A hire firm supplies fire brigades and refineries with equipment for fires that crews can't approach. It needs a tracked firefighting water cannon robot, driven by radio. The robot drags its own supply hoses to the fire, aims the jet and shows the crew what is ahead.

Units go out to a different crew each time. They are driven over kerbs and rubble, hosed down, and stored wet in unheated yards. They must empty themselves of water after use, and the firm's own fitters must be able to service them with ordinary tools.

If power or radio fails, the robot must stand still and shut its jet. It must also shield itself from heat while its hoses are charged. Crews must be able to turn the nozzle by hand on a dead robot, to load it. It must not tip at any aim that it permits.

| Need | Target or limit |
|---|---|
| Volume | 100 a year |
| Jet | 80 L/s at 1.0 MPa |
| Supply | up to 1.2 MPa, two DN80 hoses; couplings with G 3 female thread |
| Aim | ±80° sideways, -10° to +80° in height |
| Margin against tipping | 1.2 |
| Steady pull on hoses, level ground | 2.0 kN |
| Speed | 1.1 m/s |
| Driving at full pull | 45 min without refuelling or recharging |
| Width, barrel forward | 950 mm |
| Length without hoses | 2,000 mm |
| Height for transport | 1,600 mm |
| Camera height in use | 1,650 mm |
| Ground clearance | 120 mm |
| Mass | 750 kg |
| Load on deck | 1,000 N |
| Sealing | IP65 |

## Design

**What the jet does to the robot**

At 1.0 MPa water leaves at 44.7 m/s, so 80 L/s recoils with 80 × 44.7 = 3.6 kN, or 360 N per bar. I plan for 620 kg, which is 6,080 N. The elevation axis stands 740 mm high and 568 mm ahead of the last road wheel, the edge over which a forward jet tips the robot. I expect the weight to act 345 mm ahead of that edge, so it holds 6,080 × 0.345 = 2,100 N m.

At -15° and full pressure the recoil makes 3.6 × (0.966 × 740 + 0.259 × 568) = 3,100 N m, and the robot goes over. Ballast would be the simple cure. But at the brief's -10°, with a margin of 1.2, it takes 150 kg even on the nose, 1 m ahead of that edge. That makes 770 kg against a limit of 750.

So I limit the pressure. A reducing valve in the feed pipe has two pilots:
- 5 bar at any elevation: 1,550 N m at -15°.
- 10 bar from 30° up: 1,290 N m.

A switch on the elevation swivel feeds the higher pilot's solenoid, so no software fault can select it lower down. A valve stuck open would still tip the robot at low aim; what shuts the water then must be settled before release. The price is 53 L/s instead of 80 below 30°. I must ask the buyer whether that will do.

At 30° the ground must give a friction of 3,120 / (6,080 + 1,800) = 0.4. The track brakes hold 2 × 12 × 35 / 0.143 = 5.9 kN. On foam or oil the robot may still slide, and the encoders of braked tracks don't see that. So the tilt sensor also measures acceleration. With the tracks braked, 0.5 m/s² along the ground makes the controller drop the 10 bar pilot, which halves the recoil within 0.2 s, and shut the valve, which takes 4 s. At 30° a friction below (3,120 - 620 × 0.5) / 7,880 = 0.36 sets it off. With a level jet at 5 bar the robot slides below 1,800 / 6,080 = 0.30, but sets it off only below (1,800 - 620 × 0.5) / 6,080 = 0.25, and the recoil then lasts until the valve has shut. A slower slide is left to the crew at the cameras. I must ask the buyer whether they can take that on; if not, the pressure must come down. How far the robot slides first, and whether the jet's shaking trips the sensor, has to be tested.

**Pulling two charged hoses**

Two motors facing each other across the hull, each with its brake and an in-line reducer of about 100 mm, need 2 × (210 + 50 + 100) = 720 mm. The hull is 484 mm wide inside, and the width limit would add only 90. So each 2.2 kW motor lies lengthwise and drives a 35:1 right-angle gearbox.

Each sprocket gets 7 N m × 35 × 0.94 = 230 N m. At its 143 mm pitch radius that is 1.6 kN, or 3.2 kN for both. Rolling resistance at a tenth of the weight leaves 2.6 kN for the hoses. Speed is 3,000 / 35 × 0.9 m / 60 = 1.3 m/s.

The 45 mm sprocket shaft runs in two taper roller bearings and floats in the gearbox's hollow shaft, so track loads stay out of the gearbox. The motors draw 104 A together, and brakes, lamps and electronics about 3 A more, so the 100 Ah, 48 V battery lasts about 56 minutes when new and warm. Cut to 80% by age or frost it lasts only 45, so its maker must say what it keeps, or it must grow.

**Tracks that follow rubble**

Rigid wheels would lift half a track off the ground on one stone. Instead, four arms a side give each twin wheel 50 mm of travel. The front arm leads and the others trail. Springs of 91 N/mm start with 8 mm of preload, 730 N. Through the arm that holds 670 N at the wheel, a little less than the 760 N that a twin wheel carries on average.

Six hardened dowels end each arm's swing and pass its blows into the 8 mm S355 hull side. There are no dampers. I estimate 3,450 N m at a stop when a kerb is hit at full speed, still to be tested. At the front wheel that is 3,450 / 0.178 = 19 kN, 100 mm out from the wall, whose bending must be worked out first.

A sprung slide pushes the idler forward. A screw behind the slide's lug stops the drive from pulling the track slack.

**Aiming through running water**

Slew and elevation use the same hollow swivel. The jet's line crosses both axes, so the recoil turns neither. Elevation carries the barrel: I allow 15 kg at 0.3 m, or 44 N m. The gear motor gives 5 N m × 60 × 0.4 = 120 N m through a 60:1 worm, at 10° a second.

A spur gear would leave all the holding to a brake. The worm holds by itself if friction exceeds the slope of its thread, 2/24 = 0.083. That margin is thin on greased bronze and must be tested with the jet running. A slipping worm would drop the barrel, so the elevation motor has a spring-applied brake of 1.5 N m at the worm, twice the barrel's 44 / 60, which a spanner can overcome. It makes that motor 30 mm longer. The slew motor has none: on its 36 mm knob 1.5 N m would take 83 N.

Water at 12 bar pushes the spindle out with 7.6 kN. Recoil comes on top, and I estimate 14 kN at worst on a crossed roller bearing rated at 48.6 kN static.

For turning by hand the slew worm carries a knob. The elevation worm has a 13 mm hexagon for a ratchet spanner, because the bend leaves no room for a knob.

Pipes, bends and swivels are bored about 80 mm. At 80 L/s water runs at 16 m/s, and each velocity head lost costs 1.3 bar. A 100 mm bore would lose less, but both swivels and both bends would grow. The valve takes 1.3 of the 2 bar that a 12 bar supply can spare; whether couplings and fork manage with the other 0.7 is still to be worked out. Five right-angle turns after the valve take about 1.6, so its 10 bar pilot gives 80 × √(10 / 11.6) = 74 L/s, another question for the buyer, and its 5 bar pilot 53.

**One nozzle, two jets**

A fixed baffle leaves a 7 mm ring gap, equal to a 48 mm bore. A sleeve reaches 28 mm past the baffle for a solid jet. Drawn back 30 mm, it ends 2 mm behind the baffle's face and the water fans out. A self-locking 800 N actuator moves it.

**Seeing far, travelling low**

A fixed mast with its cameras at 1,650 mm would break the transport height. Mine lifts 500 mm: an 80 mm square aluminium tube slides in a steel column on acetal guides. The cameras rise from 1,349 to 1,849 mm. The head doesn't pan; front and rear cameras cover the two directions of travel.

**A sealed hull that opens from below**

The battery and power electronics stand on one hatch in the belly. Lifting 46 kg of battery out through the top would mean removing the monitor and deck. Two guide posts keep the stack off the edges of its opening. With its screws out, the stack of about 80 kg could fall on the fitter. So four steel catches, screwed to lugs on the hull's sides, reach 16 mm under the hatch and hold it until a jack carries it. Each is then loosened and swung aside. Every hatch sits on 3 mm foam, and washers stop it at 2 mm. The hull has no fan and sheds its heat through the walls.

**Wires, hoses and a dead robot**

Motor and supply cables cross to the hull through three keyed plugs. Monitor cables rise through one gland in fire sleeves. Those for the turret have a loop of 300 mm; the ends of the slew need 250.

Without power the brakes close and the water valve shuts. If the radio fails, the controller must cut their power and the curtain valve's; that software isn't in the model yet. The water curtain is tapped ahead of the water valve, and its own valve opens without power, so a stranded robot keeps spraying itself. Three automatic drains empty the waterway when pressure is gone.

**Made a hundred at a time**

This volume doesn't pay for press tools. Hull and cover are laser-cut, bent and welded steel. Shims at the cover's screws take up the welding error. Arms are sand-cast ductile iron, and the water bends sand-cast A356 with 10 mm walls; both need draft and machined faces. Wheels, hubs and spindles are turned. Tyres come in two sizes, 2,000 and 800 a year, and each size earns a two-part mould.

Motors, gearboxes, bearings, tracks, water valve, actuators, battery and couplings are bought.

**Building and servicing**

1. Weld and paint the hull, then fit axles, tensioners, arms, rollers, drives and tracks.
2. Close the lid; add feed pipe, mast column and cover.
3. Fit mast, monitor, inlet fork and couplings, and test at pressure.
4. Lift in the battery stack, wired on the bench, and set its catches under it; then fit controller, hatches and bonnet.

The controller and main fuse are reached from above, battery and drives from below. The mast's head, tube and actuator lift out with the cover in place.

**Verdicts**

| Target | Verdict |
|---|---|
| 100 a year | met by the processes chosen |
| 80 L/s at 1.0 MPa | missed below 30° (53 L/s at 5 bar); above, missed by calculation (74 L/s); to be tested |
| 1.2 MPa, DN80 hoses, G 3 | interfaces met; pressure to be tested |
| Aim | met: ±90°, -15° to +90° |
| Tipping margin 1.2 | 1.35 calculated; to be tested by weighing |
| Pull 2.0 kN | 2.6 kN calculated; to be tested |
| Speed 1.1 m/s | met: 1.3 m/s |
| 45 min | 56 min calculated for a new, warm battery; to be tested, together with the heat in the sealed hull |
| Width 950 mm | met: 860 mm |
| Length 2,000 mm | met: about 1,800 mm, barrel level |
| Height 1,600 mm | met: 1,412 mm |
| Camera 1,650 mm | met: 1,849 mm |
| Clearance 120 mm | met at rest: about 130 mm under the hatch screws; less while the jet or the hoses' pull presses the stern down, to be worked out from the springs and measured |
| Mass 750 kg | 620 kg estimated; to be weighed |
| Deck 1,000 N | not shown: alone, the 3 mm sheet's 115 mm strip between monitor and panel sees 1,000 × 503 / 8 / 173 = 363 MPa, over S235's 235; it needs a rib, or proof that pedestal and panel relieve it, then a test |
| IP65 | to be tested |
| Power or radio failure, heat shield, emptying, turning the nozzle by hand | provided for, except the software for radio failure; to be tested |
| Ordinary tools | missed for a few threaded parts, which need pin or hook spanners; the buyer must say whether a set of both with each robot is enough |

The weak spots are a jet short of its target, most of all at low aim, the undamped arms, the worm's thin locking margin and the need for ground with a friction of 0.4.

design.py (build123d, millimetres) builds the pieces and their assembly, and ends with product, the parts list, where each made piece names the folder of its shop programs. Its other words: bodies: what moves as one, the first standing still; joins: how the copies of a body hold; joints: a tree, each at 0 in the pose drawn; stops: copies that meet at the end of a range; couples: gears, screws, belts and cables; springs: their two ends; cables: drawn only; order: each copy with the way it comes from, and how far; show: about six seconds of the product at work; bends: pressed aside as the other moves; carries: the load of its use; yearly: how many are made in a year; spec: the ratings, loads, sizes and flows of such a product; drives: what moves each axis; tools: tool points with their payload. Part 1 of 5:

FILE: design.py
"""Tracked firefighting robot with a motorised water monitor and a lifting sensor mast. The nozzle points to -x."""
import math

from build123d import *


SIDES = (-1, 1)  # left, right

# Hull
HULL_Y = 250  # half the width
HULL_FRONT, HULL_REAR, HULL_FLOOR, HULL_TOP = -705, 660, 150, 370
HULL_LINE = [(HULL_FRONT, HULL_TOP), (HULL_FRONT, 285), (-570, HULL_FLOOR), (620, HULL_FLOOR), (HULL_REAR, 190), (HULL_REAR, 322), (612, HULL_TOP)]
SIDE_T, BELLY_T, BELLY_R = 8, 5, 6
WALL_Y = HULL_Y - SIDE_T
RIM_T, RIM_W, RIM_REAR = 10, 28, 614
GASKET_T, GASKET_GAP, LID_T = 3, 2, 10
LID_Z = HULL_TOP + RIM_T + GASKET_GAP
LID_TOP = LID_Z + LID_T
LID_PITCH = (RIM_REAR - HULL_FRONT - RIM_W) / 10
LID_SCREWS = [(HULL_FRONT + RIM_W / 2 + k * LID_PITCH, s * (HULL_Y - RIM_W / 2)) for s in SIDES for k in range(11) if k != 8]  # the mast foot takes the ninth place
LID_SCREWS += [(x, s * 105) for x in (HULL_FRONT + RIM_W / 2, RIM_REAR - RIM_W / 2) for s in SIDES]
HATCH_L, HATCH_W, HATCH_T, LID_HATCH_X, BELLY_HATCH_X = 430, 408, 5, -425, 365  # one over the controller and fuse, one under the drives
HATCH_SCREWS = [(i * (HATCH_L - RIM_W) / 6, j * (HATCH_W - RIM_W) / 6) for i in (-3, -1, 1, 3) for j in (-3, -1, 1, 3) if 3 in (abs(i), abs(j))]
BAY_L, BAY_W = 664, 476  # a third, in the belly, carries the battery and the electronics
BAY_SCREWS = [(i * (BAY_L - RIM_W) / 10, j * (BAY_W - RIM_W) / 6) for i in range(-5, 6, 2) for j in (-3, -1, 1, 3) if abs(i) == 5 or abs(j) == 3]
CATCH_W, CATCH_L, CATCH_T, CATCH_DROP, CATCH_LUG, CATCH_SCREW_Y = 30, 48, 4, 0.5, (20, 24), 10  # four hold the battery's hatch while its screws are out; two alone would see 160 MPa
BILGE_AT, BREATHER_AT = (131, 0), (130, -150)
SPACER_D = 16  # a washer at each screw keeps the foam at two thirds of its thickness
PANEL_Z, BOW_Z = 262, 330
ISOLATOR_Y, CHARGE_Y, START_Y, KEY_Y, DATA_Y = 160, 75, 0, -65, -145
LAMP_Y, BOW_EYE_Y, STERN_EYE_Y, STERN_EYE_Z = 165, 80, 212, 232
DISPLAY_AT = (636, -68, 346)
STERN_FRAME_W, STERN_FRAME_H, STERN_FRAME_BAR, STERN_FRAME_Z = 480, 112, 8, 260

# Running gear; an axle's place is (x, z)
TRACK_Y, TRACK_W, BAND_T, TREAD_H = 350, 160, 18, 10
LUG_H, LUG_W, LUG_FOOT, LUG_TIP, CORD_DEPTH = 18, (56, 48), 28, 14, 8  # a lug narrows from foot to tip; the wheels hold the track within 3.5 of the middle
TRACK_PITCH, LINKS, GUIDE_W, GUIDE_FOOT, GUIDE_TIP = 60, 53, (14, 8), 20, 10  # narrow lugs between the drive lugs enter the sprocket's discs with 8 to spare a side, and run there with 5
OVERHANG = TRACK_Y - HULL_Y
WHEEL_D, ROLLER_D, TYRE_T, WHEEL_W, LIP_W, TWIN_GAP, DISH = 152, 92, 6, 42, 4, 60, 22
WHEEL_Z = TREAD_H + BAND_T + WHEEL_D / 2
STATION_PITCH = 255
LEAD_PIVOT, LEAD_REACH = (-420, 220), (-135, WHEEL_Z - 220)
TRAIL_Z = 263
TRAIL_PIVOTS, TRAIL_REACH = [(-333 + k * STATION_PITCH, TRAIL_Z) for k in range(3)], (128, WHEEL_Z - TRAIL_Z)
PIVOTS = [LEAD_PIVOT, *TRAIL_PIVOTS]
WHEELS = [(x + reach[0], WHEEL_Z) for (x, z), reach in zip(PIVOTS, [LEAD_REACH] + 3 * [TRAIL_REACH])]
ROLLERS = [(-138, 430), (158, 430)]
IDLER, SPROCKET = (-643, 316), (501, 249)  # the line of the cords round them is LINKS pitches long; the last arm, at its stop, stays 8 from the teeth
ARM_HUB_D, ARM_HUB_W, ARM_BOSS_D, ARM_BOSS_W, ARM_WEB, DRAFT = 88, 112, 68, 54, 28, 1.5
ARM_SWING, STOP_R, STOP_D, STOP_L, STOP_ANGLES = 19, 31, 12, 60, range(30, 360, 60)  # 50 mm of wheel travel, ended by six dowels
PIVOT_D, BUSH_D, BUSH_L, BUSH_FLANGE, STUD_D, SHOULDER_D = 30, 34, 26, 2, 24, 80
PIVOT_END = ARM_HUB_W / 2 + BUSH_FLANGE + 0.2
# The springs give 91 N/mm. They are of chrome-silicon wire, ground, shot-peened and preset; at the arms' stops they see 650 MPa and are 20 longer than solid, 12 on their inner side
SPRING_D, SPRING_WIRE, SPRING_L, SPRING_FREE, SPRING_COILS, POCKET_D, POCKET_H, PAD_D = 62, 10, 165, 173, 8, 63, 6, 58
SPRING_PLATE_T, PRELOAD_L = 5, 20  # a seat goes on over its slack spring, and a set screw then gives the preload
POCKET_DEPTH = POCKET_H + SPRING_PLATE_T + SPRING_FREE - SPRING_L
TRAIL_PAD, LEAD_PAD = (118, -77), (-80, 125)  # where the spring stands on the arm
WEB_ASIDE = 8  # the web under a pad lies so far off its line, clear of the spring
CLAMP_HOLES = [(-45, -39), (-82, -70), (-51, 38), (-89, 75)]
SEAT_W, SEAT_T, SEAT_L, SEAT_PITCH = 96, 30, 138, 60
HEEL_H, HEEL_L, SEAT_DROP = 20, 36, 23  # a heel at the wall takes a seat's screws well below the edge that it would tip about
BOW_SEAT_W, BOW_SEAT_T, BOW_SEAT_PITCH = 76, 68, 40
SEATS = [(x + TRAIL_PAD[0], z + TRAIL_PAD[1] + SPRING_L - POCKET_H + SEAT_T / 2) for x, z in TRAIL_PIVOTS]
BOW_SEAT = (LEAD_PIVOT[0] + LEAD_PAD[0] + SPRING_L - POCKET_H + BOW_SEAT_W / 2, LEAD_PIVOT[1] + LEAD_PAD[1])
POST_W, POST_T, POST_DROP, POST_FOOT, POST_PITCH, SPACER_H = 50, 44, 112, 90, 26, 40
SPROCKET_TEETH, DISC_T, DISC_GAP, DISC_BORE, DISC_PCD, WINDOW_D, WINDOW_PCD = 15, 12, 24, 70, 92, 38, 168
SPROCKET_D = round(SPROCKET_TEETH * TRACK_PITCH / math.pi - 2 * CORD_DEPTH, 1)
B6205, B6202, B6207, B7003, B7203, RB10016 = (25, 52, 15), (15, 35, 11), (35, 72, 17), (17, 35, 10), (17, 40, 12), (100, 140, 16)  # bore, outside, width
SEAT_FIT, JOURNAL_FIT = 0.01, 0.01  # a ball bearing's seat is so much under size (M7), its journal so much over (k5)
BUSH_FIT, CUP_FIT, CONE_FIT, DOWEL_FIT = 0.05, 0.03, 0.02, 0.02  # bushes, taper roller bearings and dowels sit tighter
SLIP_FIT, MILLED_FIT = 0.02, 0.04  # the play of a ring that is slid into a bored seat, and into a milled one, where a cover clamps it

# Track tensioner, measured rearward from the idler's axis and outward from the hull's face
SLIDE_FRONT, SLIDE_REAR, SLIDE_W, SLIDE_T, TONGUE_W, TONGUE_T, SPIGOT_L = -30, 175, 56, 20, 72, 12, 8
GIB_W, GIB_L, GIB_Y, GIB_PLAY, GIB_SCREWS = 24, 210, 44.5, 0.2, (-15, 75, 165)
SLIDE_TOP, SLIDE_TRAVEL = (GIB_W + SLIDE_T) / 2, 30  # the travel takes up the 40 mm that the track slackens with both end arms at their stops
PUSH_D, PUSH_WIRE, PUSH_L, PUSH_FREE, PUSH_COILS, PUSH_Z, PUSH_POCKET, PUSH_ROD_L = 42, 6, 118, 160, 11, 46, 3, 200  # 1080 N, for 780 N in the track
SPRING_LUG_X, SPRING_LUG_T, SPRING_LUG_W, TENSION_T, TENSION_W, TENSION_H, TENSION_PITCH = 82, 20, 50, 20, 60, 69, 40
PUSH_X = SPRING_LUG_X + SPRING_LUG_T - PUSH_POCKET
TENSION_X = PUSH_X + PUSH_L - PUSH_POCKET
JACK_X, JACK_DROP, JACK_Z, JACK_SCREW_L = 131, 67, 44, 65  # the slide's rear stop lies below the gibs, in the open between the two limbs of the leading arm
JACK_L, JACK_W, JACK_H, JACK_PITCH, JACK_THREAD_L = 46, 25, 60, 24, 24

# Track drive, measured outward from the hull's face
SHAFT_D, SHAFT_SEAL_D, SHAFT_IN_D, SHAFT_IN, HUB_FROM, HUB_TO = 45, 60, 40, -120, 74, 136
TAPER_D, TAPER_T, TAPER_B, TAPER_C, CUP_IN, CUP_OUT = 85, 20.75, 19, 16, 23, 35  # 30209
CARRIER_PILOT, CARRIER_FLANGE, CARRIER_PCD, CARRIER_T, CARRIER_L = 100, 160, 136, 14, 70
KEY_IN, KEY_OUT = (12, 8, 70, -70), (14, 9, 56, 104)  # DIN 6885 width, height, length; place
GEAR_RATIO, GEAR_IN, GEAR_FACE, GEAR_DEPTH, GEAR_SPIGOT = 35, -100, -95, -170, 3.5
MOTOR_L, MOTOR_D, MOTOR_FLANGE, MOTOR_HOLES, BRAKE_PCD, BRAKE_L = 210, 120, 130, 104, 90, 50

# Battery and electronics
BATTERY_X, BATTERY_L, BATTERY_W, BATTERY_H, BATTERY_EAR = -220, 500, 380, 138, 4
TERMINAL_X, TERMINAL_Y, TERMINAL = (-180, -120, 10), 178, (24, 20, 38)  # plus, minus, charge: touch-proof angled plugs on the battery's top, inside its outline
BAR_W, BAR_T, BAR_L = 40, 20, 360
GUIDE_POST_D, GUIDE_POST_H, GUIDE_POST_SPIGOT, GUIDE_POSTS = 24, 208, 12, [(s * 289, s * 195) for s in SIDES]  # on the hatch; they enter two corners of the bay first, and keep the stack off its edges
BATTERY_Z = HULL_FLOOR - GASKET_GAP + BAR_T
BATTERY_SCREWS = [(s * (BATTERY_L / 2 + 28), y) for s in SIDES for y in (-140, 140)]
TRAY_T, TRAY_W, TRAY_Z, TRAY_LEG = 4, 332, 316, BATTERY_L / 2 + 8
DRIVER_AT, CONTACTOR_AT, FUSE_AT = [(-85, -112), (-85, 112)], (-60, 0), (-270, 20)
CONVERTER_AT, RADIO_AT, TILT_AT, BOARD_AT, CHARGE_FUSE_Y = (-275, 112), (-415, 112), (-370, 30), (-365, -90), 117
POWER_SOCKET, POWER_THREAD, POWER_SOCKET_Y, LEG_Z, POWER_PLUG_L = (56, 56, 26), (48, 14), (-68, 0, 68), 250, 58  # left motor, supply, right motor, on the tray's rear leg
DRIVER, CONTACTOR, FUSE, CONVERTER, RADIO, TILT = (130, 100, 44), (50, 50, 48), (60, 36, 30), (130, 100, 40), (80, 70, 26), (40, 36, 22)
EAR = 12  # a module's mounting ears
BOARD_L, BOARD_W, BOARD_T, BOARD_LIFT = 190, 140, 1.6, 8
BOARD_HOLES = [(x, s * (BOARD_W / 2 - 5)) for x in (5 - BOARD_L / 2, 0, BOARD_L / 2 - 5) for s in SIDES]
PLUGS = {"slew": (-72, -57), "elevation": (-46, -57), "mast": (-20, -57), "nozzle": (20, -57), "valve": (40, -57), "switch": (56, -57), "brakes": (72, -57), "lamps": (-85, 38), "sonar": (-85, 12),
         "radio": (-72, 58), "bus": (-52, 58), "tilt": (-34, 58), "gauge": (-16, 58), "stop": (16, 58), "contactor": (34, 58), "supply": (64, 58),
         "beacon": (86, 42), "spray": (86, 26), "head": (84, 8), "panel": (81, -14), "slew encoder": (-83, 0), "elevation encoder": (-83, -14)}

# Deck cover
COVER_T, COVER_R, DECK_Z, SKIRT_Z = 3, 3, 530, 378
DECK_NOSE, DECK_FRONT, DECK_REAR, WING_REAR, WING_HIGH, WING_LOW = -655, -475, 426, 548, 480, 453
COVER_PLAY = 1.5  # the welded cover goes over the lid with room for paint and shrinkage; a shim at each screw fills what is left
COVER_FOOT, COVER_Y = LID_TOP + 2, HULL_Y + COVER_PLAY
BONNET_PANEL_AT, BONNET_PANEL_SIZE = (-342, 0), (216, 400)
DECK_PANEL_AT, DECK_PANEL_SIZE = (250, 48), (336, 376)  # over the water valve, the mast's plugs and the screws of its actuator
COWL_Y, COWL_REAR = 75, 597
DECK_SEAM, BONNET_SCREWS, DECK_SCREWS = -205, (-500, -245), (-70, 105, 235, 380)  # a key reaches each through the track's loop
ANTENNA_AT, BEACON_AT, RISER_AT, STOP_AT, STOP_GLAND_AT = (497, 195), (573, -162), (-100, -196), (468, 125), (400, 125)
ANTENNA_L, LOADING_COIL_AT = 900, 240

# Waterway
BORE, BEND_D = 80, 100
FEED_D, FEED_WALL, FEED_R, FEED_Z, FEED_END, FEED_TILT = 88.9, 3.2, 76.2, 460, 680, 17  # DN80 pipe
PEDESTAL_T, PEDESTAL_R, PEDESTAL_L, PEDESTAL_Y, PEDESTAL_FOOT, PEDESTAL_TOP = 8, 10, 210, 112, 176, 524
PEDESTAL_SCREWS = [(x, s * 156) for x in (-80, 0, 80) for s in SIDES]
STAY_T, STAY_SCREWS = 5, [(550, s * 57) for s in SIDES]
VALVE_X, VALVE_L, VALVE_D, VALVE_PCD, VALVE_FLANGE, VALVE_GLAND_AT = 215, 150, 128, 160, (200, 130, 15), (370, 165)  # DN80 PN16 wafer valve
VALVE_STROKE, TAP_Z, CURTAIN_HOSE_D = 25, 59, 16  # the water curtain is tapped on the valve's inlet side
CURTAIN_AT = (VALVE_X + TAP_Z, -168)  # its hose comes up through the deck behind the mast's shroud
INLET_D, INLET_T, INLET_BOLT_AT, PIPE_COLLAR_L = 148, 16, (30, 58), 46
ADAPTER_T, ADAPTER_NECK, ADAPTER_L, ADAPTER_BORE, G3_D, G3_PITCH = 10, 18, 42, 78, 87.884, 25.4 / 11  # G 3, ISO 228
FORK_HUB, FORK_ANGLE, FORK_L, END_D, END_PCD, PILOT_D, PILOT_H = 62, 40, 205, 124, 110, 86, 3
BEAD_AT = 90  # a bead runs round each branch
DRAIN_DROP, DRAIN_AT = 66, 22  # a drain under the low end of each branch
HOSE_D, HOSE_R, HOSE_ARC, HOSE_FROM, HOSE_GRIP = 88, 900, 32, 190, 50
CORD, GROOVE_W, GROOVE_H = 3, 4, 2.3  # O-rings and their grooves

# Monitor
SLEW_X, SLEW_Z, RAISE_X, RAISE_Z, ELEVATION = -95, 550, -263, 740, 43
SLEW_RANGE, RAISE_RANGE = (-90, 90), (-15 - ELEVATION, 90 - ELEVATION)
SWIVEL_H, HOUSING_H, HOUSING_D, SWIVEL_D, SWIVEL_PCD, SWIVEL_COVER_T = 95, 72, 168, 176, 160, 12
SWIVEL_ANGLES, COVER_ANGLES, COVER_PCD = (65, 145, -145, -65), (25, 105, 180, -105, -25), 154
SPINDLE_FLANGE, SPINDLE_PCD, SPINDLE_ANGLES = 140, 124, (20, 160, 215, 270, 325)  # no screw lies under the bend, so a straight key reaches each
NOSE_D, NOSE_PLAY, CUP_D, CUP_DEPTH, CAVITY_D, CAVITY_Z, COLLAR_D, RACE_Z = 90, 0.3, 100, 8, 129, 20, 108, 59
WHEEL_SEAT, NUT_THREAD, NUT_D, NUT_H = 96, 95, 114, 7
PIN_D, PIN_L, PIN_ANGLES, PIN_SLOT_DEPTH = 8, 14, (90, 242.5), 5  # the end stop's pin stands in the first hole for slew, in the second for elevation
MODULE, TEETH, WORM_D, WORM_L, FACE_W, BACKLASH = 2, 60, 24, 40, 20, 0.6  # the play at mid-face; it closes toward the sides of the wheel
LEAD, LEAN = math.pi * MODULE, math.degrees(math.atan(MODULE / (WORM_D - MODULE)))
WORM_X, WORM_Z = (MODULE * TEETH + WORM_D) / 2, 38
BOX_NEAR, BOX_FAR, BOX_SQUARE, BOX_HOLES, PLATE_T = -62, 84, 56, 44, 12
WORM_RACES, RELIEF_D, SHIM_T = (-54, 68), 36, 0.5
KNOB_D, KNOB_L, KNOB_ACROSS, KNOB_SCREW_Z = 36, 15, 32, 5
WORM_HEX, WORM_HEX_L = 13, 8  # it takes the slew's knob; on the elevation, where the bend leaves no room for one, a 13 mm ratchet spanner
RACE_SHIM_D, RACE_SHIM_T, NIP = 126, 0.5, 0.04  # a shim is chosen so that the cover pinches the outer ring by NIP before it seats
SWITCH, SWITCH_R, SWITCH_ANGLE, SWITCH_PITCH = (8, 30, 8), 75, 88, 20  # the elevation switch faces the spindle's rim across 1 mm
NOTCH_FROM, NOTCH_ARC, NOTCH_DEPTH, NOTCH_CUTTER = 26, 47, 4, 6  # below 30 degrees of elevation it faces this notch instead
TURRET_R, OUTLET_R, OUTLET_Y, OUTLET_END, BEND_FLANGE_T, END_FLANGE_T = 75, 65, 75, 100, 14, 18
LOOP_R, LOOP_Y = (SLEW_X - RAISE_X) / 2, OUTLET_Y + SWIVEL_H + END_FLANGE_T
BOSS_Z, VALVE_Y, GAUGE_ANGLE = 72, 160, 45
SPRAY_STUD_L, SPRAY_VALVE_H, SPRAY_INLET = 14, 82, (56, 37)  # the inlet's reach and height
BOSSES = [(0, VALVE_Y), (LOOP_R * (math.cos(math.radians(GAUGE_ANGLE)) - 1), LOOP_Y + LOOP_R * math.sin(math.radians(GAUGE_ANGLE)))]

# Nozzle, measured along the jet from the elevation axis
BARREL_END, NOZZLE_THREAD, SPIDER_T, NOZZLE_FROM, NOZZLE_D, NOZZLE_END = 215, 95, 16, 186, 106, 478
RING_FROM, RING_T, SLEEVE_FROM, SLEEVE_TO, SLEEVE_STROKE = 240, 20, 305, 520, 30
POD_ANGLE, POD_R, POD_RING_R, POD_W, POD_L, POD_HOLES, ACTUATOR_HOLES = 48, 108, 64, 92, 90, 76, 44
LUG_T, LUG_SCREWS, HANDLE_AT, HANDLE_ANGLE, BAFFLE_AT = 8, [(61, s * 11) for s in SIDES], 492, -15, 472
FLUTES, FLUTE_W, FLUTE_L, FLUTE_AT, FLUTE_DEPTH, SLEEVE_D = 6, 16, 130, 402, 3, 130
SLEEVE_BREAK, FLUTE_BREAK = 0.5, 0.8  # edges that a hand meets; along a flute's sides the round waist leaves 0.3 of its chamfer
SPIDER_D, SPOKES, SPOKE_W, STEM_END, RING_GROOVE = 91, 4, 8, BARREL_END - 16, 1.5

# Mast
MAST_X, MAST_Y, COLUMN_W, COLUMN_WALL, COLUMN_R, COLUMN_TOP = 360, -199, 100, 4, 8, 1245
FOOT_T, FOOT_SCREWS, MAST_WAY, MAST_WAY_Z, HEAD_WAY = 10, [(s * 68, y) for s in SIDES for y in (-8, 52)], (22, 111), 426, (24, 26)
MAST_SOCKETS, FOOT_DRAIN_Y, FOOT_DRAIN_W = [(MAST_X + MAST_WAY[0] + s * 12, MAST_Y + MAST_WAY[1]) for s in SIDES], 22, 12  # actuator, head
WIPER_W, WIPER_T, WIPER_GRIP, WIPER_PITCH = 106, 2, 0.4, 92
FOOT_TOP = LID_TOP + FOOT_T
SHROUD_T, SHROUD_FRONT, SHROUD_FLARE, SHROUD_KNEE, SHROUD_DEPTH = 2, 262, 232, 1040, 58
SHROUD_SCREWS = [(34, 700 + k * 160) for k in range(4)]
COLLAR_Z, COLLAR_H, COLLAR_FRONT, COLLAR_NOSE_Y, COLLAR_WALL, GUIDE_T = 1225, 47, 207, 50, 8, 20
TUBE_W, TUBE_WALL, TUBE_FROM, HEAD_Z, LIFT, LIFT_PIN_Z, LIFT_PIN_D = 80, 4, 470, 1297, 500, 1285, 10
HEAD_FRONT, HEAD_CHEEK, HEAD_REAR, HEAD_Y, HEAD_NOSE_Y, HEAD_H, HEAD_WALL, FLOOR_T = -160, -88, 57, 60, 46, 105, 6, 8  # from the mast's axis
HEAD_SCREWS = [(x, s * y) for x, y in ((-149, 37), (-78, 50), (46, 50)) for s in SIDES]
HEAD_GASKET_T, HEAD_GAP = 2, 1.6
PORT_Z, PORT_D, BEZEL_D, BEZEL_L, BEZEL_PCD, EYE_Z, EYE_Y, EYE_D = 53, 50, 86, 22, 72, 42, 17, 30
FRONT_CAMERA, GAS_SENSOR, REAR_CAMERA = (-124, (36, 48, 62)), (-68, (44, 56, 50)), (4, (40, 30, 72))  # place and size
GAS_PORTS, GAS_BORE = [(GAS_SENSOR[0], s * 16) for s in SIDES], 6  # in and out, through the head's floor

PITCH = {3: 0.5, 4: 0.7, 5: 0.8, 6: 1, 8: 1.25, 10: 1.5, 12: 1.75, 16: 1.5, 20: 1.5, 24: 3, 32: 1.5}
CLEAR = {3: 3.4, 4: 4.5, 5: 5.5, 6: 6.6, 8: 9, 10: 11, 12: 13.5, 16: 17.5}
ACROSS = {6: 10, 8: 13, 10: 16, 12: 18, 16: 24, 24: 36}
ON_BASE = (Align.CENTER, Align.CENTER, Align.MIN)
HANGING = (Align.CENTER, Align.CENTER, Align.MAX)
FLIP = Rot(180, 0, 0)


def polar(r, angle):
    return r * math.cos(math.radians(angle)), r * math.sin(math.radians(angle))


def circle_of(d, angles):
    return [polar(d / 2, a) for a in angles]


def square_of(pitch):
    return [(a * pitch / 2, b * pitch / 2) for a in SIDES for b in SIDES]


def frame(origin, z=(0, 0, 1), x=(1, 0, 0)):
    return Plane(origin, x_dir=x, z_dir=z).location


def lathe_section(*corners):
    """The half section of a round piece, from its corners (diameter, z) or (diameter, z, chamfer)."""
    points, ring = [], [Vector(c[0] / 2, c[1]) for c in corners]
    for k, (corner, here) in enumerate(zip(corners, ring)):
        beside = (ring[k - 1], ring[(k + 1) % len(ring)])
        points += [here + (p - here).normalized() * corner[2] for p in beside] if len(corner) > 2 else [here]
    with BuildSketch(Plane.XZ) as half:
        Polygon(*points, align=None)
    return half.sketch


def make_round(*corners):
    """A plain round part, from the corners of its half section."""
    with BuildPart() as part:
        revolve(lathe_section(*corners), Axis.Z)
    return part.part


def bent_section(plane, line, t, r):
    """A strip t thick on the left of a line, bent to an inside radius r at each corner."""
    points = [Vector(*p) for p in line]
    ways = [(b - a).normalized() for a, b in zip(points, points[1:])]
    left = [Vector(-w.Y, w.X) for w in ways]
    inner = [points[0] + left[0] * t, *(p + (a + b) * (t / (1 + a.dot(b))) for p, a, b in zip(points[1:], left, left[1:])), points[-1] + left[-1] * t]
    with BuildSketch(plane) as strip:
        Polygon(*points, *inner[::-1], align=None)
        for p, q, a, b in zip(points[1:], inner[1:], ways, ways[1:]):
            for corner, radius in zip((q, p) if a.cross(b).Z > 0 else (p, q), (r, r + t)):
                fillet(strip.vertices().sort_by_distance(corner)[0], radius)
    return strip.sketch


def tapped(size, depth):
    """A blind tapped hole that goes down from each current location."""
    core, deep = size - PITCH[size], depth + 3 * PITCH[size]
    with BuildPart() as hole:
        revolve(lathe_section((0, 0), (size, 0), (size, -depth), (core, -depth), (core, -deep), (0, -deep - 0.3 * core)), Axis.Z)
    add(hole.part, mode=Mode.SUBTRACT)


def drilled(d, depth):
    Cylinder(d / 2, depth, align=HANGING, mode=Mode.SUBTRACT)


def countersunk(size, depth):
    """A clearance hole for an ISO 10642 screw."""
    drilled(CLEAR[size], depth)
    Cone(size / 2, 1.12 * size, 0.62 * size, align=HANGING, mode=Mode.SUBTRACT)


def face_groove(bore):
    """The groove of an O-ring, down from the current location."""
    with BuildPart() as groove:
        revolve(lathe_section((bore, 0), (bore + 2 * GROOVE_W, 0), (bore + 2 * GROOVE_W, -GROOVE_H), (bore, -GROOVE_H)), Axis.Z)
    add(groove.part, mode=Mode.SUBTRACT)


def side_plane(y=0):
    """x across and z up, looking at the left side; it extrudes toward -y."""
    return Plane.XZ.offset(-y)


# ---------------------------------------------------------------- hull

STOP_PLACES = circle_of(2 * STOP_R, STOP_ANGLES)


JACK = (IDLER[0] + JACK_X, IDLER[1] - JACK_DROP)


def wall_screws():
    """Where the M10 screws of seats, tension block, jack block and posts pass through a side wall."""
    row = lambda x, z, pitch: [(x + s * pitch / 2, z) for s in SIDES]
    seats = [p for x, z in SEATS for p in row(x, z - SEAT_DROP, SEAT_PITCH)] + row(*BOW_SEAT, BOW_SEAT_PITCH)
    blocks = [(IDLER[0] + TENSION_X + TENSION_T / 2, IDLER[1] + s * TENSION_PITCH / 2) for s in SIDES] + row(JACK[0] + JACK_L / 2, JACK[1], JACK_PITCH)
    return seats + blocks, [p for x, z in ROLLERS for p in row(x, z - POST_FOOT, POST_PITCH)]


SEAT_SCREWS, POST_SCREWS = wall_screws()
GIB_HOLES = [(IDLER[0] + x, IDLER[1] + s * GIB_Y) for s in SIDES for x in GIB_SCREWS]


def make_hull_side():
    with BuildPart() as side:
        with BuildSketch() as plate:
            Polygon(*HULL_LINE, align=None)
            fillet(plate.vertices().filter_by_position(Axis.Y, HULL_FLOOR, HULL_TOP - 1), BELLY_R + BELLY_T)
        extrude(amount=SIDE_T)
        with Locations(*PIVOTS):
            Hole((STUD_D + 0.2) / 2)
            with Locations(*STOP_PLACES):
                Hole((STOP_D + 0.2) / 2)
        with Locations(*SEAT_SCREWS, *POST_SCREWS):
            Hole(CLEAR[10] / 2)
        with Locations(*GIB_HOLES):
            Hole(CLEAR[8] / 2)
        with Locations(SPROCKET):
            Hole((CARRIER_PILOT + 0.4) / 2)
            with PolarLocations(CARRIER_PCD / 2, 6):
                Hole(CLEAR[10] / 2)
    return side.part


def on_stern(y, z=PANEL_Z):
    return frame((HULL_REAR, y, z), (1, 0, 0), (0, 1, 0))


def on_bow(y):
    return frame((HULL_FRONT, y, BOW_Z), (-1, 0, 0), (0, 1, 0))


LARGE_FITTINGS = [on_stern(ISOLATOR_Y), on_stern(CHARGE_Y)]
SMALL_FITTINGS = [on_stern(START_Y), on_stern(KEY_Y), on_stern(DATA_Y), on_bow(-LAMP_Y), on_bow(LAMP_Y), on_bow(0)]
EYES = [on_bow(s * BOW_EYE_Y) for s in SIDES] + [on_stern(s * STERN_EYE_Y, STERN_EYE_Z) for s in SIDES]
DISPLAY = frame(DISPLAY_AT, (1, 0, 1), (0, 1, 0))


LID_PLAN = ((HULL_FRONT + RIM_REAR) / 2, RIM_REAR - HULL_FRONT, 2 * HULL_Y, LID_SCREWS)  # middle, length, width, screws
HATCH_PLAN, BAY_PLAN = (0, HATCH_L, HATCH_W, HATCH_SCREWS), (0, BAY_L, BAY_W, BAY_SCREWS)
BILGE = Pos(*BILGE_AT, HULL_FLOOR) * FLIP


def hatch_way(plan, at, z, thickness, hole):
    """The opening under a hatch and the holes for its screws, up from a height."""
    _, length, width, screws = plan
    with BuildPart() as opening:
        with BuildSketch(Plane.XY.offset(z)):
            with Locations(at):
                RectangleRounded(length - 2 * RIM_W, width - 2 * RIM_W, 8)
                with Locations(*screws):
                    Circle(hole / 2)
        extrude(amount=thickness)
    return opening.part


def make_belly():
    with BuildPart() as belly:
        extrude(bent_section(side_plane(), HULL_LINE, BELLY_T, BELLY_R), WALL_Y, both=True)
        for places, d in ((LARGE_FITTINGS, 32.5), (SMALL_FITTINGS, 22.3), (EYES, CLEAR[16]), ([DISPLAY], 16.5), ([BILGE], 16)):
            with Locations(*places):
                drilled(d, BELLY_T)
        for plan, x in ((HATCH_PLAN, BELLY_HATCH_X), (BAY_PLAN, BATTERY_X)):
            add(hatch_way(plan, (x, 0), HULL_FLOOR, BELLY_T, CLEAR[8]), mode=Mode.SUBTRACT)
    return belly.part


def make_stern_frame():  # it stands round the switches and sockets
    with BuildPart() as guard:
        with BuildSketch():
            RectangleRounded(STERN_FRAME_W, STERN_FRAME_H, STERN_FRAME_BAR + 4)
            RectangleRounded(STERN_FRAME_W - 2 * STERN_FRAME_BAR, STERN_FRAME_H - 2 * STERN_FRAME_BAR, 4, mode=Mode.SUBTRACT)
        extrude(amount=BELLY_T)
    return guard.part


def make_flat(plan, thickness, hole, window=True):
    """A lid or hatch; with a window, its frame or gasket."""
    middle, length, width, screws = plan
    with BuildPart() as flat:
        with BuildSketch():
            with Locations((middle, 0)):
                RectangleRounded(length, width, 3)
                if window:
                    RectangleRounded(length - 2 * RIM_W, width - 2 * RIM_W, 8, mode=Mode.SUBTRACT)
        extrude(amount=thickness)
        with Locations(*screws):
            Hole(hole / 2)
    return flat.part


def make_rim():
    return make_flat(LID_PLAN, RIM_T, 8)


def make_lid_gasket():
    return make_flat(LID_PLAN, GASKET_T, SPACER_D + 0.5)


def make_hatch_frame():
    return make_flat(HATCH_PLAN, RIM_T, 8)


def make_hatch_gasket():
    return make_flat(HATCH_PLAN, GASKET_T, SPACER_D + 0.5)


def make_hatch():
    return make_flat(HATCH_PLAN, HATCH_T, CLEAR[8], window=False)


def make_battery_frame():
    return make_flat(BAY_PLAN, RIM_T, 8)


def make_battery_gasket():
    return make_flat(BAY_PLAN, GASKET_T, SPACER_D + 0.5)


def make_battery_hatch():
    with BuildPart() as hatch:
        add(make_flat(BAY_PLAN, HATCH_T, CLEAR[8], window=False))
        with Locations(*GUIDE_POSTS):
            Hole((GUIDE_POST_SPIGOT + 0.2) / 2)
    return hatch.part


def make_guide_post():  # it is plug-welded into the battery's hatch
    with BuildPart() as post:
        revolve(lathe_section((0, -3), (GUIDE_POST_SPIGOT, -3, 0.5), (GUIDE_POST_SPIGOT, 0), (GUIDE_POST_D, 0), (GUIDE_POST_D, GUIDE_POST_H - 25), (6, GUIDE_POST_H), (0, GUIDE_POST_H)), Axis.Z)
    return post.part


def make_catch_lug():  # it is welded to the hull's side; y points outward
    with BuildPart() as lug:
        Box(CATCH_W, *CATCH_LUG, align=(Align.CENTER, Align.MIN, Align.MIN))
        with Locations(Pos(0, CATCH_SCREW_Y) * FLIP):
            tapped(6, 14)
    return lug.part


def make_hatch_catch():  # with its screw loosened it swings aside, clear of the hatch
    with BuildPart() as catch:
        with Locations((0, CATCH_LUG[0])):
            Box(CATCH_W, CATCH_L, CATCH_T, align=(Align.CENTER, Align.MAX, Align.MAX))
        fillet(catch.edges().filter_by(Axis.Z), 5)
        with Locations(Pos(0, CATCH_SCREW_Y, -CATCH_T) * FLIP):
            countersunk(6, CATCH_T)
    return catch.part


LID_STEMS = [BEACON_AT, STOP_GLAND_AT, VALVE_GLAND_AT, BREATHER_AT, *MAST_SOCKETS, *[(ANTENNA_AT[0], s * ANTENNA_AT[1]) for s in SIDES]]


def make_lid():
    with BuildPart() as lid:
        add(make_flat(LID_PLAN, LID_T, CLEAR[8], window=False))
        add(hatch_way(HATCH_PLAN, (LID_HATCH_X, 0), 0, LID_T, 8), mode=Mode.SUBTRACT)
        with Locations(*[(SLEW_X + x, y) for x, y in PEDESTAL_SCREWS], *[(MAST_X + x, MAST_Y + y) for x, y in FOOT_SCREWS], *STAY_SCREWS):
            Hole(10 / 2)
        with Locations(*LID_STEMS):
            Hole(16 / 2)
        with Locations(RISER_AT):
            Hole(32 / 2)
        with Locations(*[frame((x, s * HULL_Y, LID_T / 2), (0, s, 0)) for s in SIDES for x in BONNET_SCREWS + DECK_SCREWS]):
            tapped(5, 11)
    return lid.part


def make_floor_bar():
    with BuildPart() as bar:
        Box(BAR_W, BAR_L, BAR_T, align=ON_BASE)
        with Locations(*[(0, y) for x, y in BATTERY_SCREWS[:2]]):
            Hole(8 / 2)
    return bar.part


CHARGE_FUSE, *POWER_SOCKETS = (frame((BATTERY_X + TRAY_LEG, y, LEG_Z), (1, 0, 0), (0, 0, 1)) for y in (CHARGE_FUSE_Y, *POWER_SOCKET_Y))
LEG_SCREWS = [at * Pos(s * (size[0] + EAR) / 2, 0) for at, size in ((CHARGE_FUSE, FUSE), *((at, POWER_SOCKET) for at in POWER_SOCKETS)) for s in SIDES]


def make_tray():  # it bridges the battery and carries the electronics
    leg, foot = TRAY_LEG, BATTERY_Z + BATTERY_EAR + TRAY_T
    line = [(leg + 36, foot), (leg, foot), (leg, TRAY_Z), (-leg, TRAY_Z), (-leg, foot), (-leg - 36, foot)]
    with BuildPart() as tray:
        extrude(bent_section(side_plane(), [(BATTERY_X + x, z) for x, z in line], TRAY_T, TRAY_T), TRAY_W / 2, both=True)
        with Locations(*[(BATTERY_X + x, y, foot) for x, y in BATTERY_SCREWS]):
            drilled(CLEAR[8], TRAY_T)
        with Locations(*[Pos(x, y, TRAY_Z) for x, y in module_screws()], *LEG_SCREWS):
            drilled(4, TRAY_T)
        with Locations(*[(BOARD_AT[0] + x, BOARD_AT[1] + y, TRAY_Z) for x, y in BOARD_HOLES]):
            drilled(3, TRAY_T)
    return tray.part


def module_screws():
    modules = [*((at, DRIVER) for at in DRIVER_AT), (CONTACTOR_AT, CONTACTOR), (FUSE_AT, FUSE), (CONVERTER_AT, CONVERTER), (RADIO_AT, RADIO), (TILT_AT, TILT)]
    return [(x + s * (size[0] + EAR) / 2, y) for (x, y), size in modules for s in SIDES]


def make_controller_board():
    with BuildPart() as board:
        Box(BOARD_L, BOARD_W, BOARD_T, align=ON_BASE)
        with Locations(*BOARD_HOLES):
            Hole(3.2 / 2)
    return board.part


# ---------------------------------------------------------------- deck cover

def wing_height(x):
    return WING_HIGH + (WING_LOW - WING_HIGH) * (x - DECK_REAR) / (WING_REAR - DECK_REAR)


STOP_BUTTON = frame((*STOP_AT, wing_height(STOP_AT[0])), (WING_HIGH - WING_LOW, 0, WING_REAR - DECK_REAR), (0, 1, 0))


BONNET_LINE = [(DECK_SEAM - 1, DECK_Z), (DECK_FRONT, DECK_Z), (DECK_NOSE, COVER_FOOT + 2)]


def panel_plan(size, along, across):
    """A service panel, with so many screws along each side."""
    x, y = ([(length - RIM_W) * (k / (count - 1) - 0.5) for k in range(count)] for length, count in zip(size, (along, across)))
    return (0, *size, [(a, b) for a in x for b in y if a in (x[0], x[-1]) or b in (y[0], y[-1])])


BONNET_PANEL, DECK_PANEL = panel_plan(BONNET_PANEL_SIZE, 2, 3), panel_plan(DECK_PANEL_SIZE, 3, 3)


def make_bonnet_panel():
    return make_flat(BONNET_PANEL, COVER_T, CLEAR[5], window=False)


def make_deck_panel():
    return make_flat(DECK_PANEL, COVER_T, CLEAR[5], window=False)


def make_bonnet():  # the front of the cover comes off by itself
    with BuildPart() as bonnet:
        extrude(bent_section(side_plane(), [(DECK_SEAM - 1, DECK_Z - 25), *BONNET_LINE], COVER_T, COVER_R), COVER_Y, both=True)
        add(hatch_way(BONNET_PANEL, BONNET_PANEL_AT, DECK_Z - COVER_T, COVER_T, 5), mode=Mode.SUBTRACT)
    return bonnet.part


def make_deck():
    line = [(DECK_REAR, WING_HIGH - 4), (DECK_REAR, DECK_Z), (DECK_SEAM, DECK_Z)]
    with BuildPart() as deck:
        extrude(bent_section(side_plane(), line, COVER_T, COVER_R), COVER_Y, both=True)
        add(hatch_way(DECK_PANEL, DECK_PANEL_AT, DECK_Z - COVER_T, COVER_T, 5), mode=Mode.SUBTRACT)
        with BuildSketch(Plane.XY.offset(DECK_Z)):
            with Locations((SLEW_X, 0)):
                Circle(SWIVEL_D / 2 + 2)
            with Locations(RISER_AT):
                Circle(20)
            with Locations(CURTAIN_AT):
                Circle(25 / 2)
            with Locations((MAST_X, MAST_Y - 10)):
                Rectangle(COLUMN_W + 4, COLUMN_W + 26)
            with Locations((DECK_REAR, 0)):
                Rectangle(2 * (COVER_R + COVER_T) + 8, 2 * COWL_Y)
        extrude(amount=-60, mode=Mode.SUBTRACT)
    return deck.part


def make_cover_side(corners, screws):
    with BuildPart() as side:
        with BuildSketch() as plate:
            Polygon(*corners, align=None)
            fillet([v for v in plate.vertices() if v.X != DECK_SEAM], COVER_R + COVER_T)
        extrude(amount=COVER_T)
        with Locations(*[(x, LID_Z + LID_T / 2) for x in screws]):
            Hole(6.5 / 2)  # room for the tolerance of the welded cover
    return side.part


def make_bonnet_side():
    return make_cover_side([(DECK_NOSE, SKIRT_Z), (DECK_SEAM - 1, SKIRT_Z), *BONNET_LINE], BONNET_SCREWS)


def make_deck_side():
    return make_cover_side([(DECK_SEAM, SKIRT_Z), (WING_REAR, SKIRT_Z), (WING_REAR, WING_LOW), (DECK_REAR, WING_HIGH), (DECK_REAR, DECK_Z), (DECK_SEAM, DECK_Z)], DECK_SCREWS)


def make_wing(side):
    line = [(WING_REAR, COVER_FOOT), (WING_REAR, WING_LOW), (DECK_REAR + 1, wing_height(DECK_REAR + 1))]
    with BuildPart() as wing:
        extrude(bent_section(side_plane(side * (COVER_Y + COWL_Y) / 2), line, COVER_T, COVER_R), (COVER_Y - COWL_Y) / 2, both=True)
        with Locations(frame((ANTENNA_AT[0], side * ANTENNA_AT[1], wing_height(ANTENNA_AT[0])), STOP_BUTTON.z_axis.direction, (0, 1, 0))):
            drilled(28, COVER_T)
        if side > 0:
            with Locations(STOP_BUTTON):
                drilled(22.3, COVER_T)
    return wing.part


def make_cowl():
    line = [(COWL_Y, COVER_FOOT), (COWL_Y, DECK_Z - 22), (COWL_Y - 22, DECK_Z), (22 - COWL_Y, DECK_Z), (-COWL_Y, DECK_Z - 22), (-COWL_Y, COVER_FOOT)]
    start = DECK_REAR - COVER_R - COVER_T - 4
    with BuildPart() as cowl:
        extrude(bent_section(Plane.YZ.offset(start), line, COVER_T, COVER_R), COWL_REAR - start, dir=(1, 0, 0))
    return cowl.part


# ---------------------------------------------------------------- running gear

def arm_limbs(reach, pad, way, stock=0):
    """The arm as cast: hub, web, wheel boss, and the spring's pad with its spigot, which faces along way."""
    slope, pad = math.tan(math.radians(DRAFT)), Vector(*pad)
    webs = [(Vector(*reach), 28, 24, 0), (pad - Vector(*way) * 48, 24, 13, WEB_ASIDE)] if way[0] else [(Vector(*reach), 28, 24, -WEB_ASIDE)]
    with BuildPart() as arm:
        for end, root, tip, aside in webs:
            across = Vector(-end.Y, end.X).normalized()
            outlines = []
            for z in (-ARM_WEB / 2, 0, ARM_WEB / 2):
                less = abs(z) * slope * 2
                with BuildSketch(Plane.XY.offset(z), mode=Mode.PRIVATE) as outline:
                    Polygon(-across * (root - less), end - across * (tip - less), end + end.normalized() * (tip - less), end + across * (tip - less), across * (root - less), -end.normalized() * (10 - less), align=None)
                outlines.append(Pos(across * aside) * outline.sketch)
            loft(outlines, ruled=True)
        for centre, d, width in ((Pos(), ARM_HUB_D, ARM_HUB_W), (Location(Vector(*reach), -90), ARM_BOSS_D, ARM_BOSS_W)):
            with Locations(centre, centre * FLIP):
                Cone(d / 2, d / 2 - (width / 2 + stock) * slope, width / 2 + stock, align=ON_BASE)
        fillet([e for e in arm.edges().filter_by(GeomType.CIRCLE) if abs(abs(e.center().Z) - ARM_WEB / 2) < 0.01], 4)
        stem, bore = 42 if way[0] else pad.Y - reach[1] - 22, SPRING_D - 2 * SPRING_WIRE
        with BuildPart(mode=Mode.PRIVATE) as cup:
            revolve(lathe_section((0, -stem - 1), (26, -stem), (46, -18), (PAD_D, -8), (PAD_D, -1.2), (bore + 1, 0), (bore - 1, 0), (bore - 4, 8), (0, 10)), Axis.Z)
        add(frame(pad, (*way, 0), (0, 0, 1)) * cup.part)
    return arm.part


def make_arm(reach, pad, way, swing, clamp_holes=()):
    with BuildPart() as arm:
        add(arm_limbs(reach, pad, way))
        Hole((BUSH_D - BUSH_FIT) / 2)
        with Locations(reach):
            Hole(46 / 2)
        for face in SIDES:
            with Locations(frame((*reach, face * ARM_BOSS_W / 2), (0, 0, face))):
                drilled(B6205[1] - SEAT_FIT, B6205[2])
            with BuildSketch(Plane.XY.offset(face * ARM_HUB_W / 2)):  # the stop dowels run in these slots
                for start in STOP_ANGLES:
                    SlotArc(CenterArc((0, 0), STOP_R, start, -swing, mode=Mode.PRIVATE), STOP_D + 0.2)
            extrude(amount=-face * 9, mode=Mode.SUBTRACT)
        if clamp_holes:  # they hold the arm on the mill's table
            with Locations(*clamp_holes):
                Hole(CLEAR[8] / 2)
    return arm.part


TRAIL_ARM, LEAD_ARM = (TRAIL_REACH, TRAIL_PAD, (0, 1)), (LEAD_REACH, LEAD_PAD, (1, 0))


def make_trailing_arm():
    return make_arm(*TRAIL_ARM, ARM_SWING)


def make_leading_arm():
    return make_arm(*LEAD_ARM, -ARM_SWING, CLAMP_HOLES)


STUD_END = -SIDE_T - 36


def stud():
    """The corners of an axle's M24 stud, which is nutted inside the hull; z = 0 is the hull's face."""
    return [(0, STUD_END), (STUD_D, STUD_END, 2), (STUD_D, -SIDE_T - 2), (19.6, -SIDE_T - 2), (19.6, -SIDE_T + 4), (STUD_D, -SIDE_T + 4), (STUD_D, 0)]


def make_pivot_axle():
    shoulder, end, journal = OVERHANG - PIVOT_END, OVERHANG + PIVOT_END, PIVOT_D - 0.06
    with BuildPart() as axle:
        revolve(lathe_section(*stud(), (SHOULDER_D, 0, 1), (SHOULDER_D, shoulder, 1), (journal, shoulder), (journal, end, 1), (0, end)), Axis.Z)
        with Locations((0, 0, end)):
            tapped(10, 20)
        with Locations(*STOP_PLACES):
            Hole((STOP_D - DOWEL_FIT) / 2)
    return axle.part


def make_pivot_cap():
    with BuildPart() as cap:
        revolve(lathe_section((0, 0), (96, 0, 0.5), (96, 10, 2), (0, 10)), Axis.Z)
        with Locations((0, 0, 10)):
            countersunk(10, 10)
    return cap.part


def make_wheel(d, bearing, reach):
    """One half of a twin wheel. z = 0 is its inner face; its hub reaches in to the bearing."""
    seat, hub, bore, web = d - 2 * TYRE_T, bearing[0] * 1.3, bearing[0] + 0.06, WHEEL_W - DISH
    with BuildPart() as wheel:
        revolve(lathe_section((bore, -reach, 0.5), (hub, -reach), (hub, 0), (seat, 0, 1), (seat, WHEEL_W - LIP_W), (d - 5, WHEEL_W - LIP_W), (d - 5, WHEEL_W, 1),
                              (seat - 14, WHEEL_W), (seat - 34, web), (bore, web, 1)), Axis.Z)
    return wheel.part


def make_road_wheel():
    return make_wheel(WHEEL_D, B6205, (TWIN_GAP - ARM_BOSS_W) / 2)


def make_roller():
    return make_wheel(ROLLER_D, B6202, (TWIN_GAP - POST_T) / 2)


def make_tyre(d):
    with BuildPart() as tyre:
        revolve(lathe_section((d - 2 * TYRE_T, 1), (d, 1, 1.5), (d, WHEEL_W - LIP_W - 0.5, 1.5), (d - 2 * TYRE_T, WHEEL_W - LIP_W - 0.5)), Axis.Z)
    return tyre.part


WEB_Y = TWIN_GAP / 2 + WHEEL_W - DISH  # a twin wheel is clamped between these two faces
CAP_H = 26


def make_live_axle(bearing, screw):
    d = bearing[0] + JOURNAL_FIT
    with BuildPart() as axle:
        revolve(lathe_section((0, -WEB_Y - 6), (bearing[0] + 10, -WEB_Y - 6, 1), (bearing[0] + 10, -WEB_Y), (d, -WEB_Y), (d, WEB_Y - 1, 1), (0, WEB_Y - 1)), Axis.Z)
        with Locations((0, 0, WEB_Y - 1)):
            tapped(screw, 2 * screw)
    return axle.part


def make_hub_cap(d, boss, screw):
    with BuildPart() as cap:
        revolve(lathe_section((0, 0), (boss, 0), (boss, 2), (d, 2, 0.5), (d, CAP_H, 3), (0, CAP_H)), Axis.Z)
        with Locations((0, 0, CAP_H)):
            countersunk(screw, CAP_H)
    return cap.part


def make_spacer_tube(bearing, length):  # between the inner rings
    with BuildPart() as tube:
        revolve(lathe_section((bearing[0] + 0.3, 0), (bearing[0] + 6, 0, 0.3), (bearing[0] + 6, length, 0.3), (bearing[0] + 0.3, length)), Axis.Z)
    return tube.part


def make_coil(d, wire, length):
    with BuildPart() as spring:
        Cylinder(d / 2, length, align=ON_BASE)
        Hole(d / 2 - wire)
    return spring.part


def make_spring():
    return make_coil(SPRING_D, SPRING_WIRE, SPRING_L)

def make_spring_plate():
    with BuildPart() as plate:
        Cylinder(SPRING_D / 2, SPRING_PLATE_T, align=ON_BASE)
    return plate.part


SEAT_POCKET, BOW_POCKET = frame((0, -SEAT_T / 2, OVERHANG), (0, -1, 0)), frame((-BOW_SEAT_W / 2, 0, OVERHANG), (-1, 0, 0), (0, 1, 0))
BOW_THREAD_L = 17
SEAT_HOLES, BOW_SEAT_HOLES = [Pos(s * SEAT_PITCH / 2, -SEAT_DROP) * FLIP for s in SIDES], [Pos(s * BOW_SEAT_PITCH / 2, 0) * FLIP for s in SIDES]


def make_spring_seat():  # it stands out from the hull along z and takes a spring's end, its plate and its set screw
    with BuildPart() as seat:
        Box(SEAT_W, SEAT_T, SEAT_L, align=ON_BASE)
        chamfer(seat.edges().filter_by(Axis.Y).group_by(Axis.Z)[-1], 6)
        with Locations((0, -(SEAT_T + HEEL_H) / 2)):
            Box(SEAT_W, HEEL_H, HEEL_L, align=ON_BASE)
        with Locations(*SEAT_HOLES):
            tapped(10, 24)
        with Locations(SEAT_POCKET):
            drilled(POCKET_D, POCKET_DEPTH)
            drilled(12, SEAT_T)
    return seat.part


def make_bow_seat():  # the bevels at its root clear the cover's skirt
    with BuildPart() as seat:
        Box(BOW_SEAT_W, BOW_SEAT_T, SEAT_L, align=ON_BASE)
        chamfer(seat.edges().filter_by(Axis.X), 8)
        with Locations(*BOW_SEAT_HOLES):
            tapped(10, 24)
        with Locations(BOW_POCKET):
            drilled(POCKET_D, POCKET_DEPTH)
            drilled(12, BOW_SEAT_W)
        with Locations(BOW_POCKET * Pos(0, 0, -POCKET_DEPTH - BOW_THREAD_L)):
            drilled(CLEAR[12], BOW_SEAT_W)
    return seat.part


def make_roller_post():
    with BuildPart() as post:
        with BuildSketch():
            Circle(POST_W / 2)
            Rectangle(POST_W, POST_DROP, align=(Align.CENTER, Align.MAX))
        extrude(amount=POST_T / 2, both=True)
        Hole(30 / 2)
        with Locations(Pos(0, 0, POST_T / 2), FLIP * Pos(0, 0, POST_T / 2)):
            drilled(B6202[1] - SEAT_FIT, B6202[2])
        with Locations(*[Pos(s * POST_PITCH / 2, -POST_FOOT, -POST_T / 2) * FLIP for s in SIDES]):
            tapped(10, 27)
    return post.part


def make_post_spacer():
    with BuildPart() as spacer:
        Box(POST_W, SPACER_H, OVERHANG - POST_T / 2, align=ON_BASE)
        with Locations(*[(s * POST_PITCH / 2, 0) for s in SIDES]):
            Hole(CLEAR[10] / 2)
    return spacer.part


def make_idler():
    seat, inner, outer, bore = WHEEL_D - 2 * TYRE_T, TWIN_GAP / 2, TWIN_GAP / 2 + WHEEL_W, B6207[1] - SEAT_FIT
    with BuildPart() as idler:
        revolve(lathe_section((bore, -outer, 1), (seat, -outer, 1), (seat, -inner), (100, -inner), (100, inner), (seat, inner), (seat, outer - LIP_W), (WHEEL_D - 5, outer - LIP_W),
                              (WHEEL_D - 5, outer, 1), (seat - 14, outer), (seat - 34, WEB_Y), (bore, WEB_Y, 1), (bore, WEB_Y - B6207[2]), (64, WEB_Y - B6207[2]),
                              (64, B6207[2] - outer + 4), (bore, B6207[2] - outer + 4)), Axis.Z)
    return idler.part


IDLER_RACES = (4 - TWIN_GAP / 2 - WHEEL_W, WEB_Y - B6207[2])


AXLE_FOOT = SLIDE_TOP - SPIGOT_L


def make_idler_axle():  # it is pressed into its slide and screwed from behind
    race, end, d, spigot = OVERHANG + IDLER_RACES[0], OVERHANG + WEB_Y - 1, B6207[0] - SLIP_FIT, B6207[0] + CUP_FIT
    with BuildPart() as axle:
        revolve(lathe_section((0, AXLE_FOOT + 0.5), (spigot, AXLE_FOOT + 0.5, 1), (spigot, SLIDE_TOP), (SLIDE_W - 2, SLIDE_TOP, 0.5), (SLIDE_W - 2, race - 3, 1), (44, race - 3), (44, race), (d, race),
                              (d, end, 1), (0, end)), Axis.Z)
        with Locations((0, 0, end)):
            tapped(10, 20)
        with Locations(Pos(0, 0, AXLE_FOOT + 0.5) * FLIP):
            tapped(12, 26)
    return axle.part


def make_idler_slide():
    with BuildPart() as slide:
        with BuildSketch(Plane.YZ.offset(SLIDE_FRONT)):
            with Locations((0, GIB_W / 2)):
                Rectangle(SLIDE_W, SLIDE_T)
                Rectangle(TONGUE_W, TONGUE_T)
        extrude(amount=SLIDE_REAR - SLIDE_FRONT)
        with Locations((0, 0, SLIDE_TOP)):
            drilled(B6207[0], SPIGOT_L)
        with Locations(Pos(0, 0, SLIDE_TOP - SLIDE_T) * FLIP):
            countersunk(12, SLIDE_T)
    return slide.part


GIB_EDGE = (SLIDE_W + 1) / 2


def make_slide_gib():
    with BuildPart() as gib:
        with BuildSketch(Plane.YZ.offset(-GIB_L / 2)):
            with Locations((GIB_EDGE + GIB_W / 2, GIB_W / 2)):
                Rectangle(GIB_W, GIB_W)
            with Locations((0, GIB_W / 2)):
                Rectangle(TONGUE_W + 2 * GIB_PLAY, TONGUE_T + GIB_PLAY, mode=Mode.SUBTRACT)
        extrude(amount=GIB_L)
        with Locations(*[Pos(x - GIB_SCREWS[1], GIB_Y) * FLIP for x in GIB_SCREWS]):
            tapped(8, 14)
    return gib.part


LUG_POCKETS = [frame((0, PUSH_Z, s * SPRING_LUG_T / 2), (0, 0, s)) for s in SIDES]
BLOCK_POCKET = frame((TENSION_X, 0, PUSH_Z), (-1, 0, 0), (0, 1, 0))
BLOCK_SCREWS = [Pos(TENSION_X + TENSION_T / 2, s * TENSION_PITCH / 2) * FLIP for s in SIDES]
JACK_THREAD, JACK_SCREWS = frame((0, 0, JACK_Z), (-1, 0, 0), (0, 1, 0)), [Pos((JACK_L + s * JACK_PITCH) / 2, 0) * FLIP for s in SIDES]
JACK_BACK = JACK_THREAD * Pos(0, 0, -JACK_L) * FLIP


def make_spring_lug():  # it is welded on the slide, and its toe reaches down over the gib to the tension screw; a pocket in each face suits it to either side
    half, toe, over_gib = SPRING_LUG_W / 2, -JACK_DROP - 11, GIB_W + 2
    with BuildPart() as lug:
        with BuildSketch() as plate:
            Polygon((half, SLIDE_TOP), (half, TENSION_H + 3), (-half, TENSION_H + 3), (toe, JACK_Z + 12), (toe, over_gib), (-half, over_gib), (4 - half, SLIDE_TOP), align=None)
            fillet([v for v in plate.vertices() if v.Y > JACK_Z or v.X == toe], 4)
        extrude(amount=SPRING_LUG_T / 2, both=True)
        with Locations(*LUG_POCKETS):
            drilled(PUSH_D + 1, PUSH_POCKET)
        with Locations((0, PUSH_Z)):
            Hole(12 / 2)
    return lug.part


def make_tension_block():  # it backs the idler's spring; its bevels clear the leading arm's spring
    with BuildPart() as block:
        with Locations((TENSION_X + TENSION_T / 2, 0)):
            Box(TENSION_T, TENSION_W, TENSION_H, align=ON_BASE)
        chamfer(block.edges().filter_by(Axis.X).group_by(Axis.Z)[-1], 18)
        with Locations(*BLOCK_SCREWS):
            tapped(10, 24)
        with Locations(BLOCK_POCKET):
            drilled(PUSH_D + 1, PUSH_POCKET)
            drilled(CLEAR[12], TENSION_T)
    return block.part


def make_jack_block():  # its screw is the slide's rear stop, so that the drive can't pull the track slack
    with BuildPart() as block:
        with Locations((JACK_L / 2, 0)):
            Box(JACK_L, JACK_W, JACK_H, align=ON_BASE)
        with Locations(*JACK_SCREWS):
            tapped(10, 24)
        with Locations(JACK_THREAD):
            drilled(12, JACK_L)
        with Locations(JACK_BACK):
            drilled(CLEAR[12], JACK_L - JACK_THREAD_L)
    return block.part


def make_idler_spring():
    return make_coil(PUSH_D, PUSH_WIRE, PUSH_L)


def track_runs(out):
    """The track's line at a distance out from its inner face: for each wheel (centre, radius, angle on, angle off), anticlockwise from the sprocket."""
    wheels = [(SPROCKET, SPROCKET_D), *((c, ROLLER_D) for c in ROLLERS[::-1]), (IDLER, WHEEL_D), (WHEELS[0], WHEEL_D), (WHEELS[-1], WHEEL_D)]
    leave = [math.degrees(math.atan2(b[1] - a[1], b[0] - a[0]) - math.acos((da - db) / 2 / math.dist(a, b))) for (a, da), (b, db) in zip(wheels, wheels[1:] + wheels[:1])]
    return [(Vector(*c), d / 2 + out, on, on + (off - on) % 360) for (c, d), on, off in zip(wheels, leave[-1:] + leave, leave)]


def track_edges(out):
    runs, edges = track_runs(out), []
    for (c, r, on, off), (c2, r2, on2, _) in zip(runs, runs[1:] + runs[:1]):
        edges += [Edge.make_three_point_arc(*(c + polar(r, a) for a in (on, (on + off) / 2, off))), Edge.make_line(c + polar(r, off), c2 + polar(r2, on2))]
    return edges
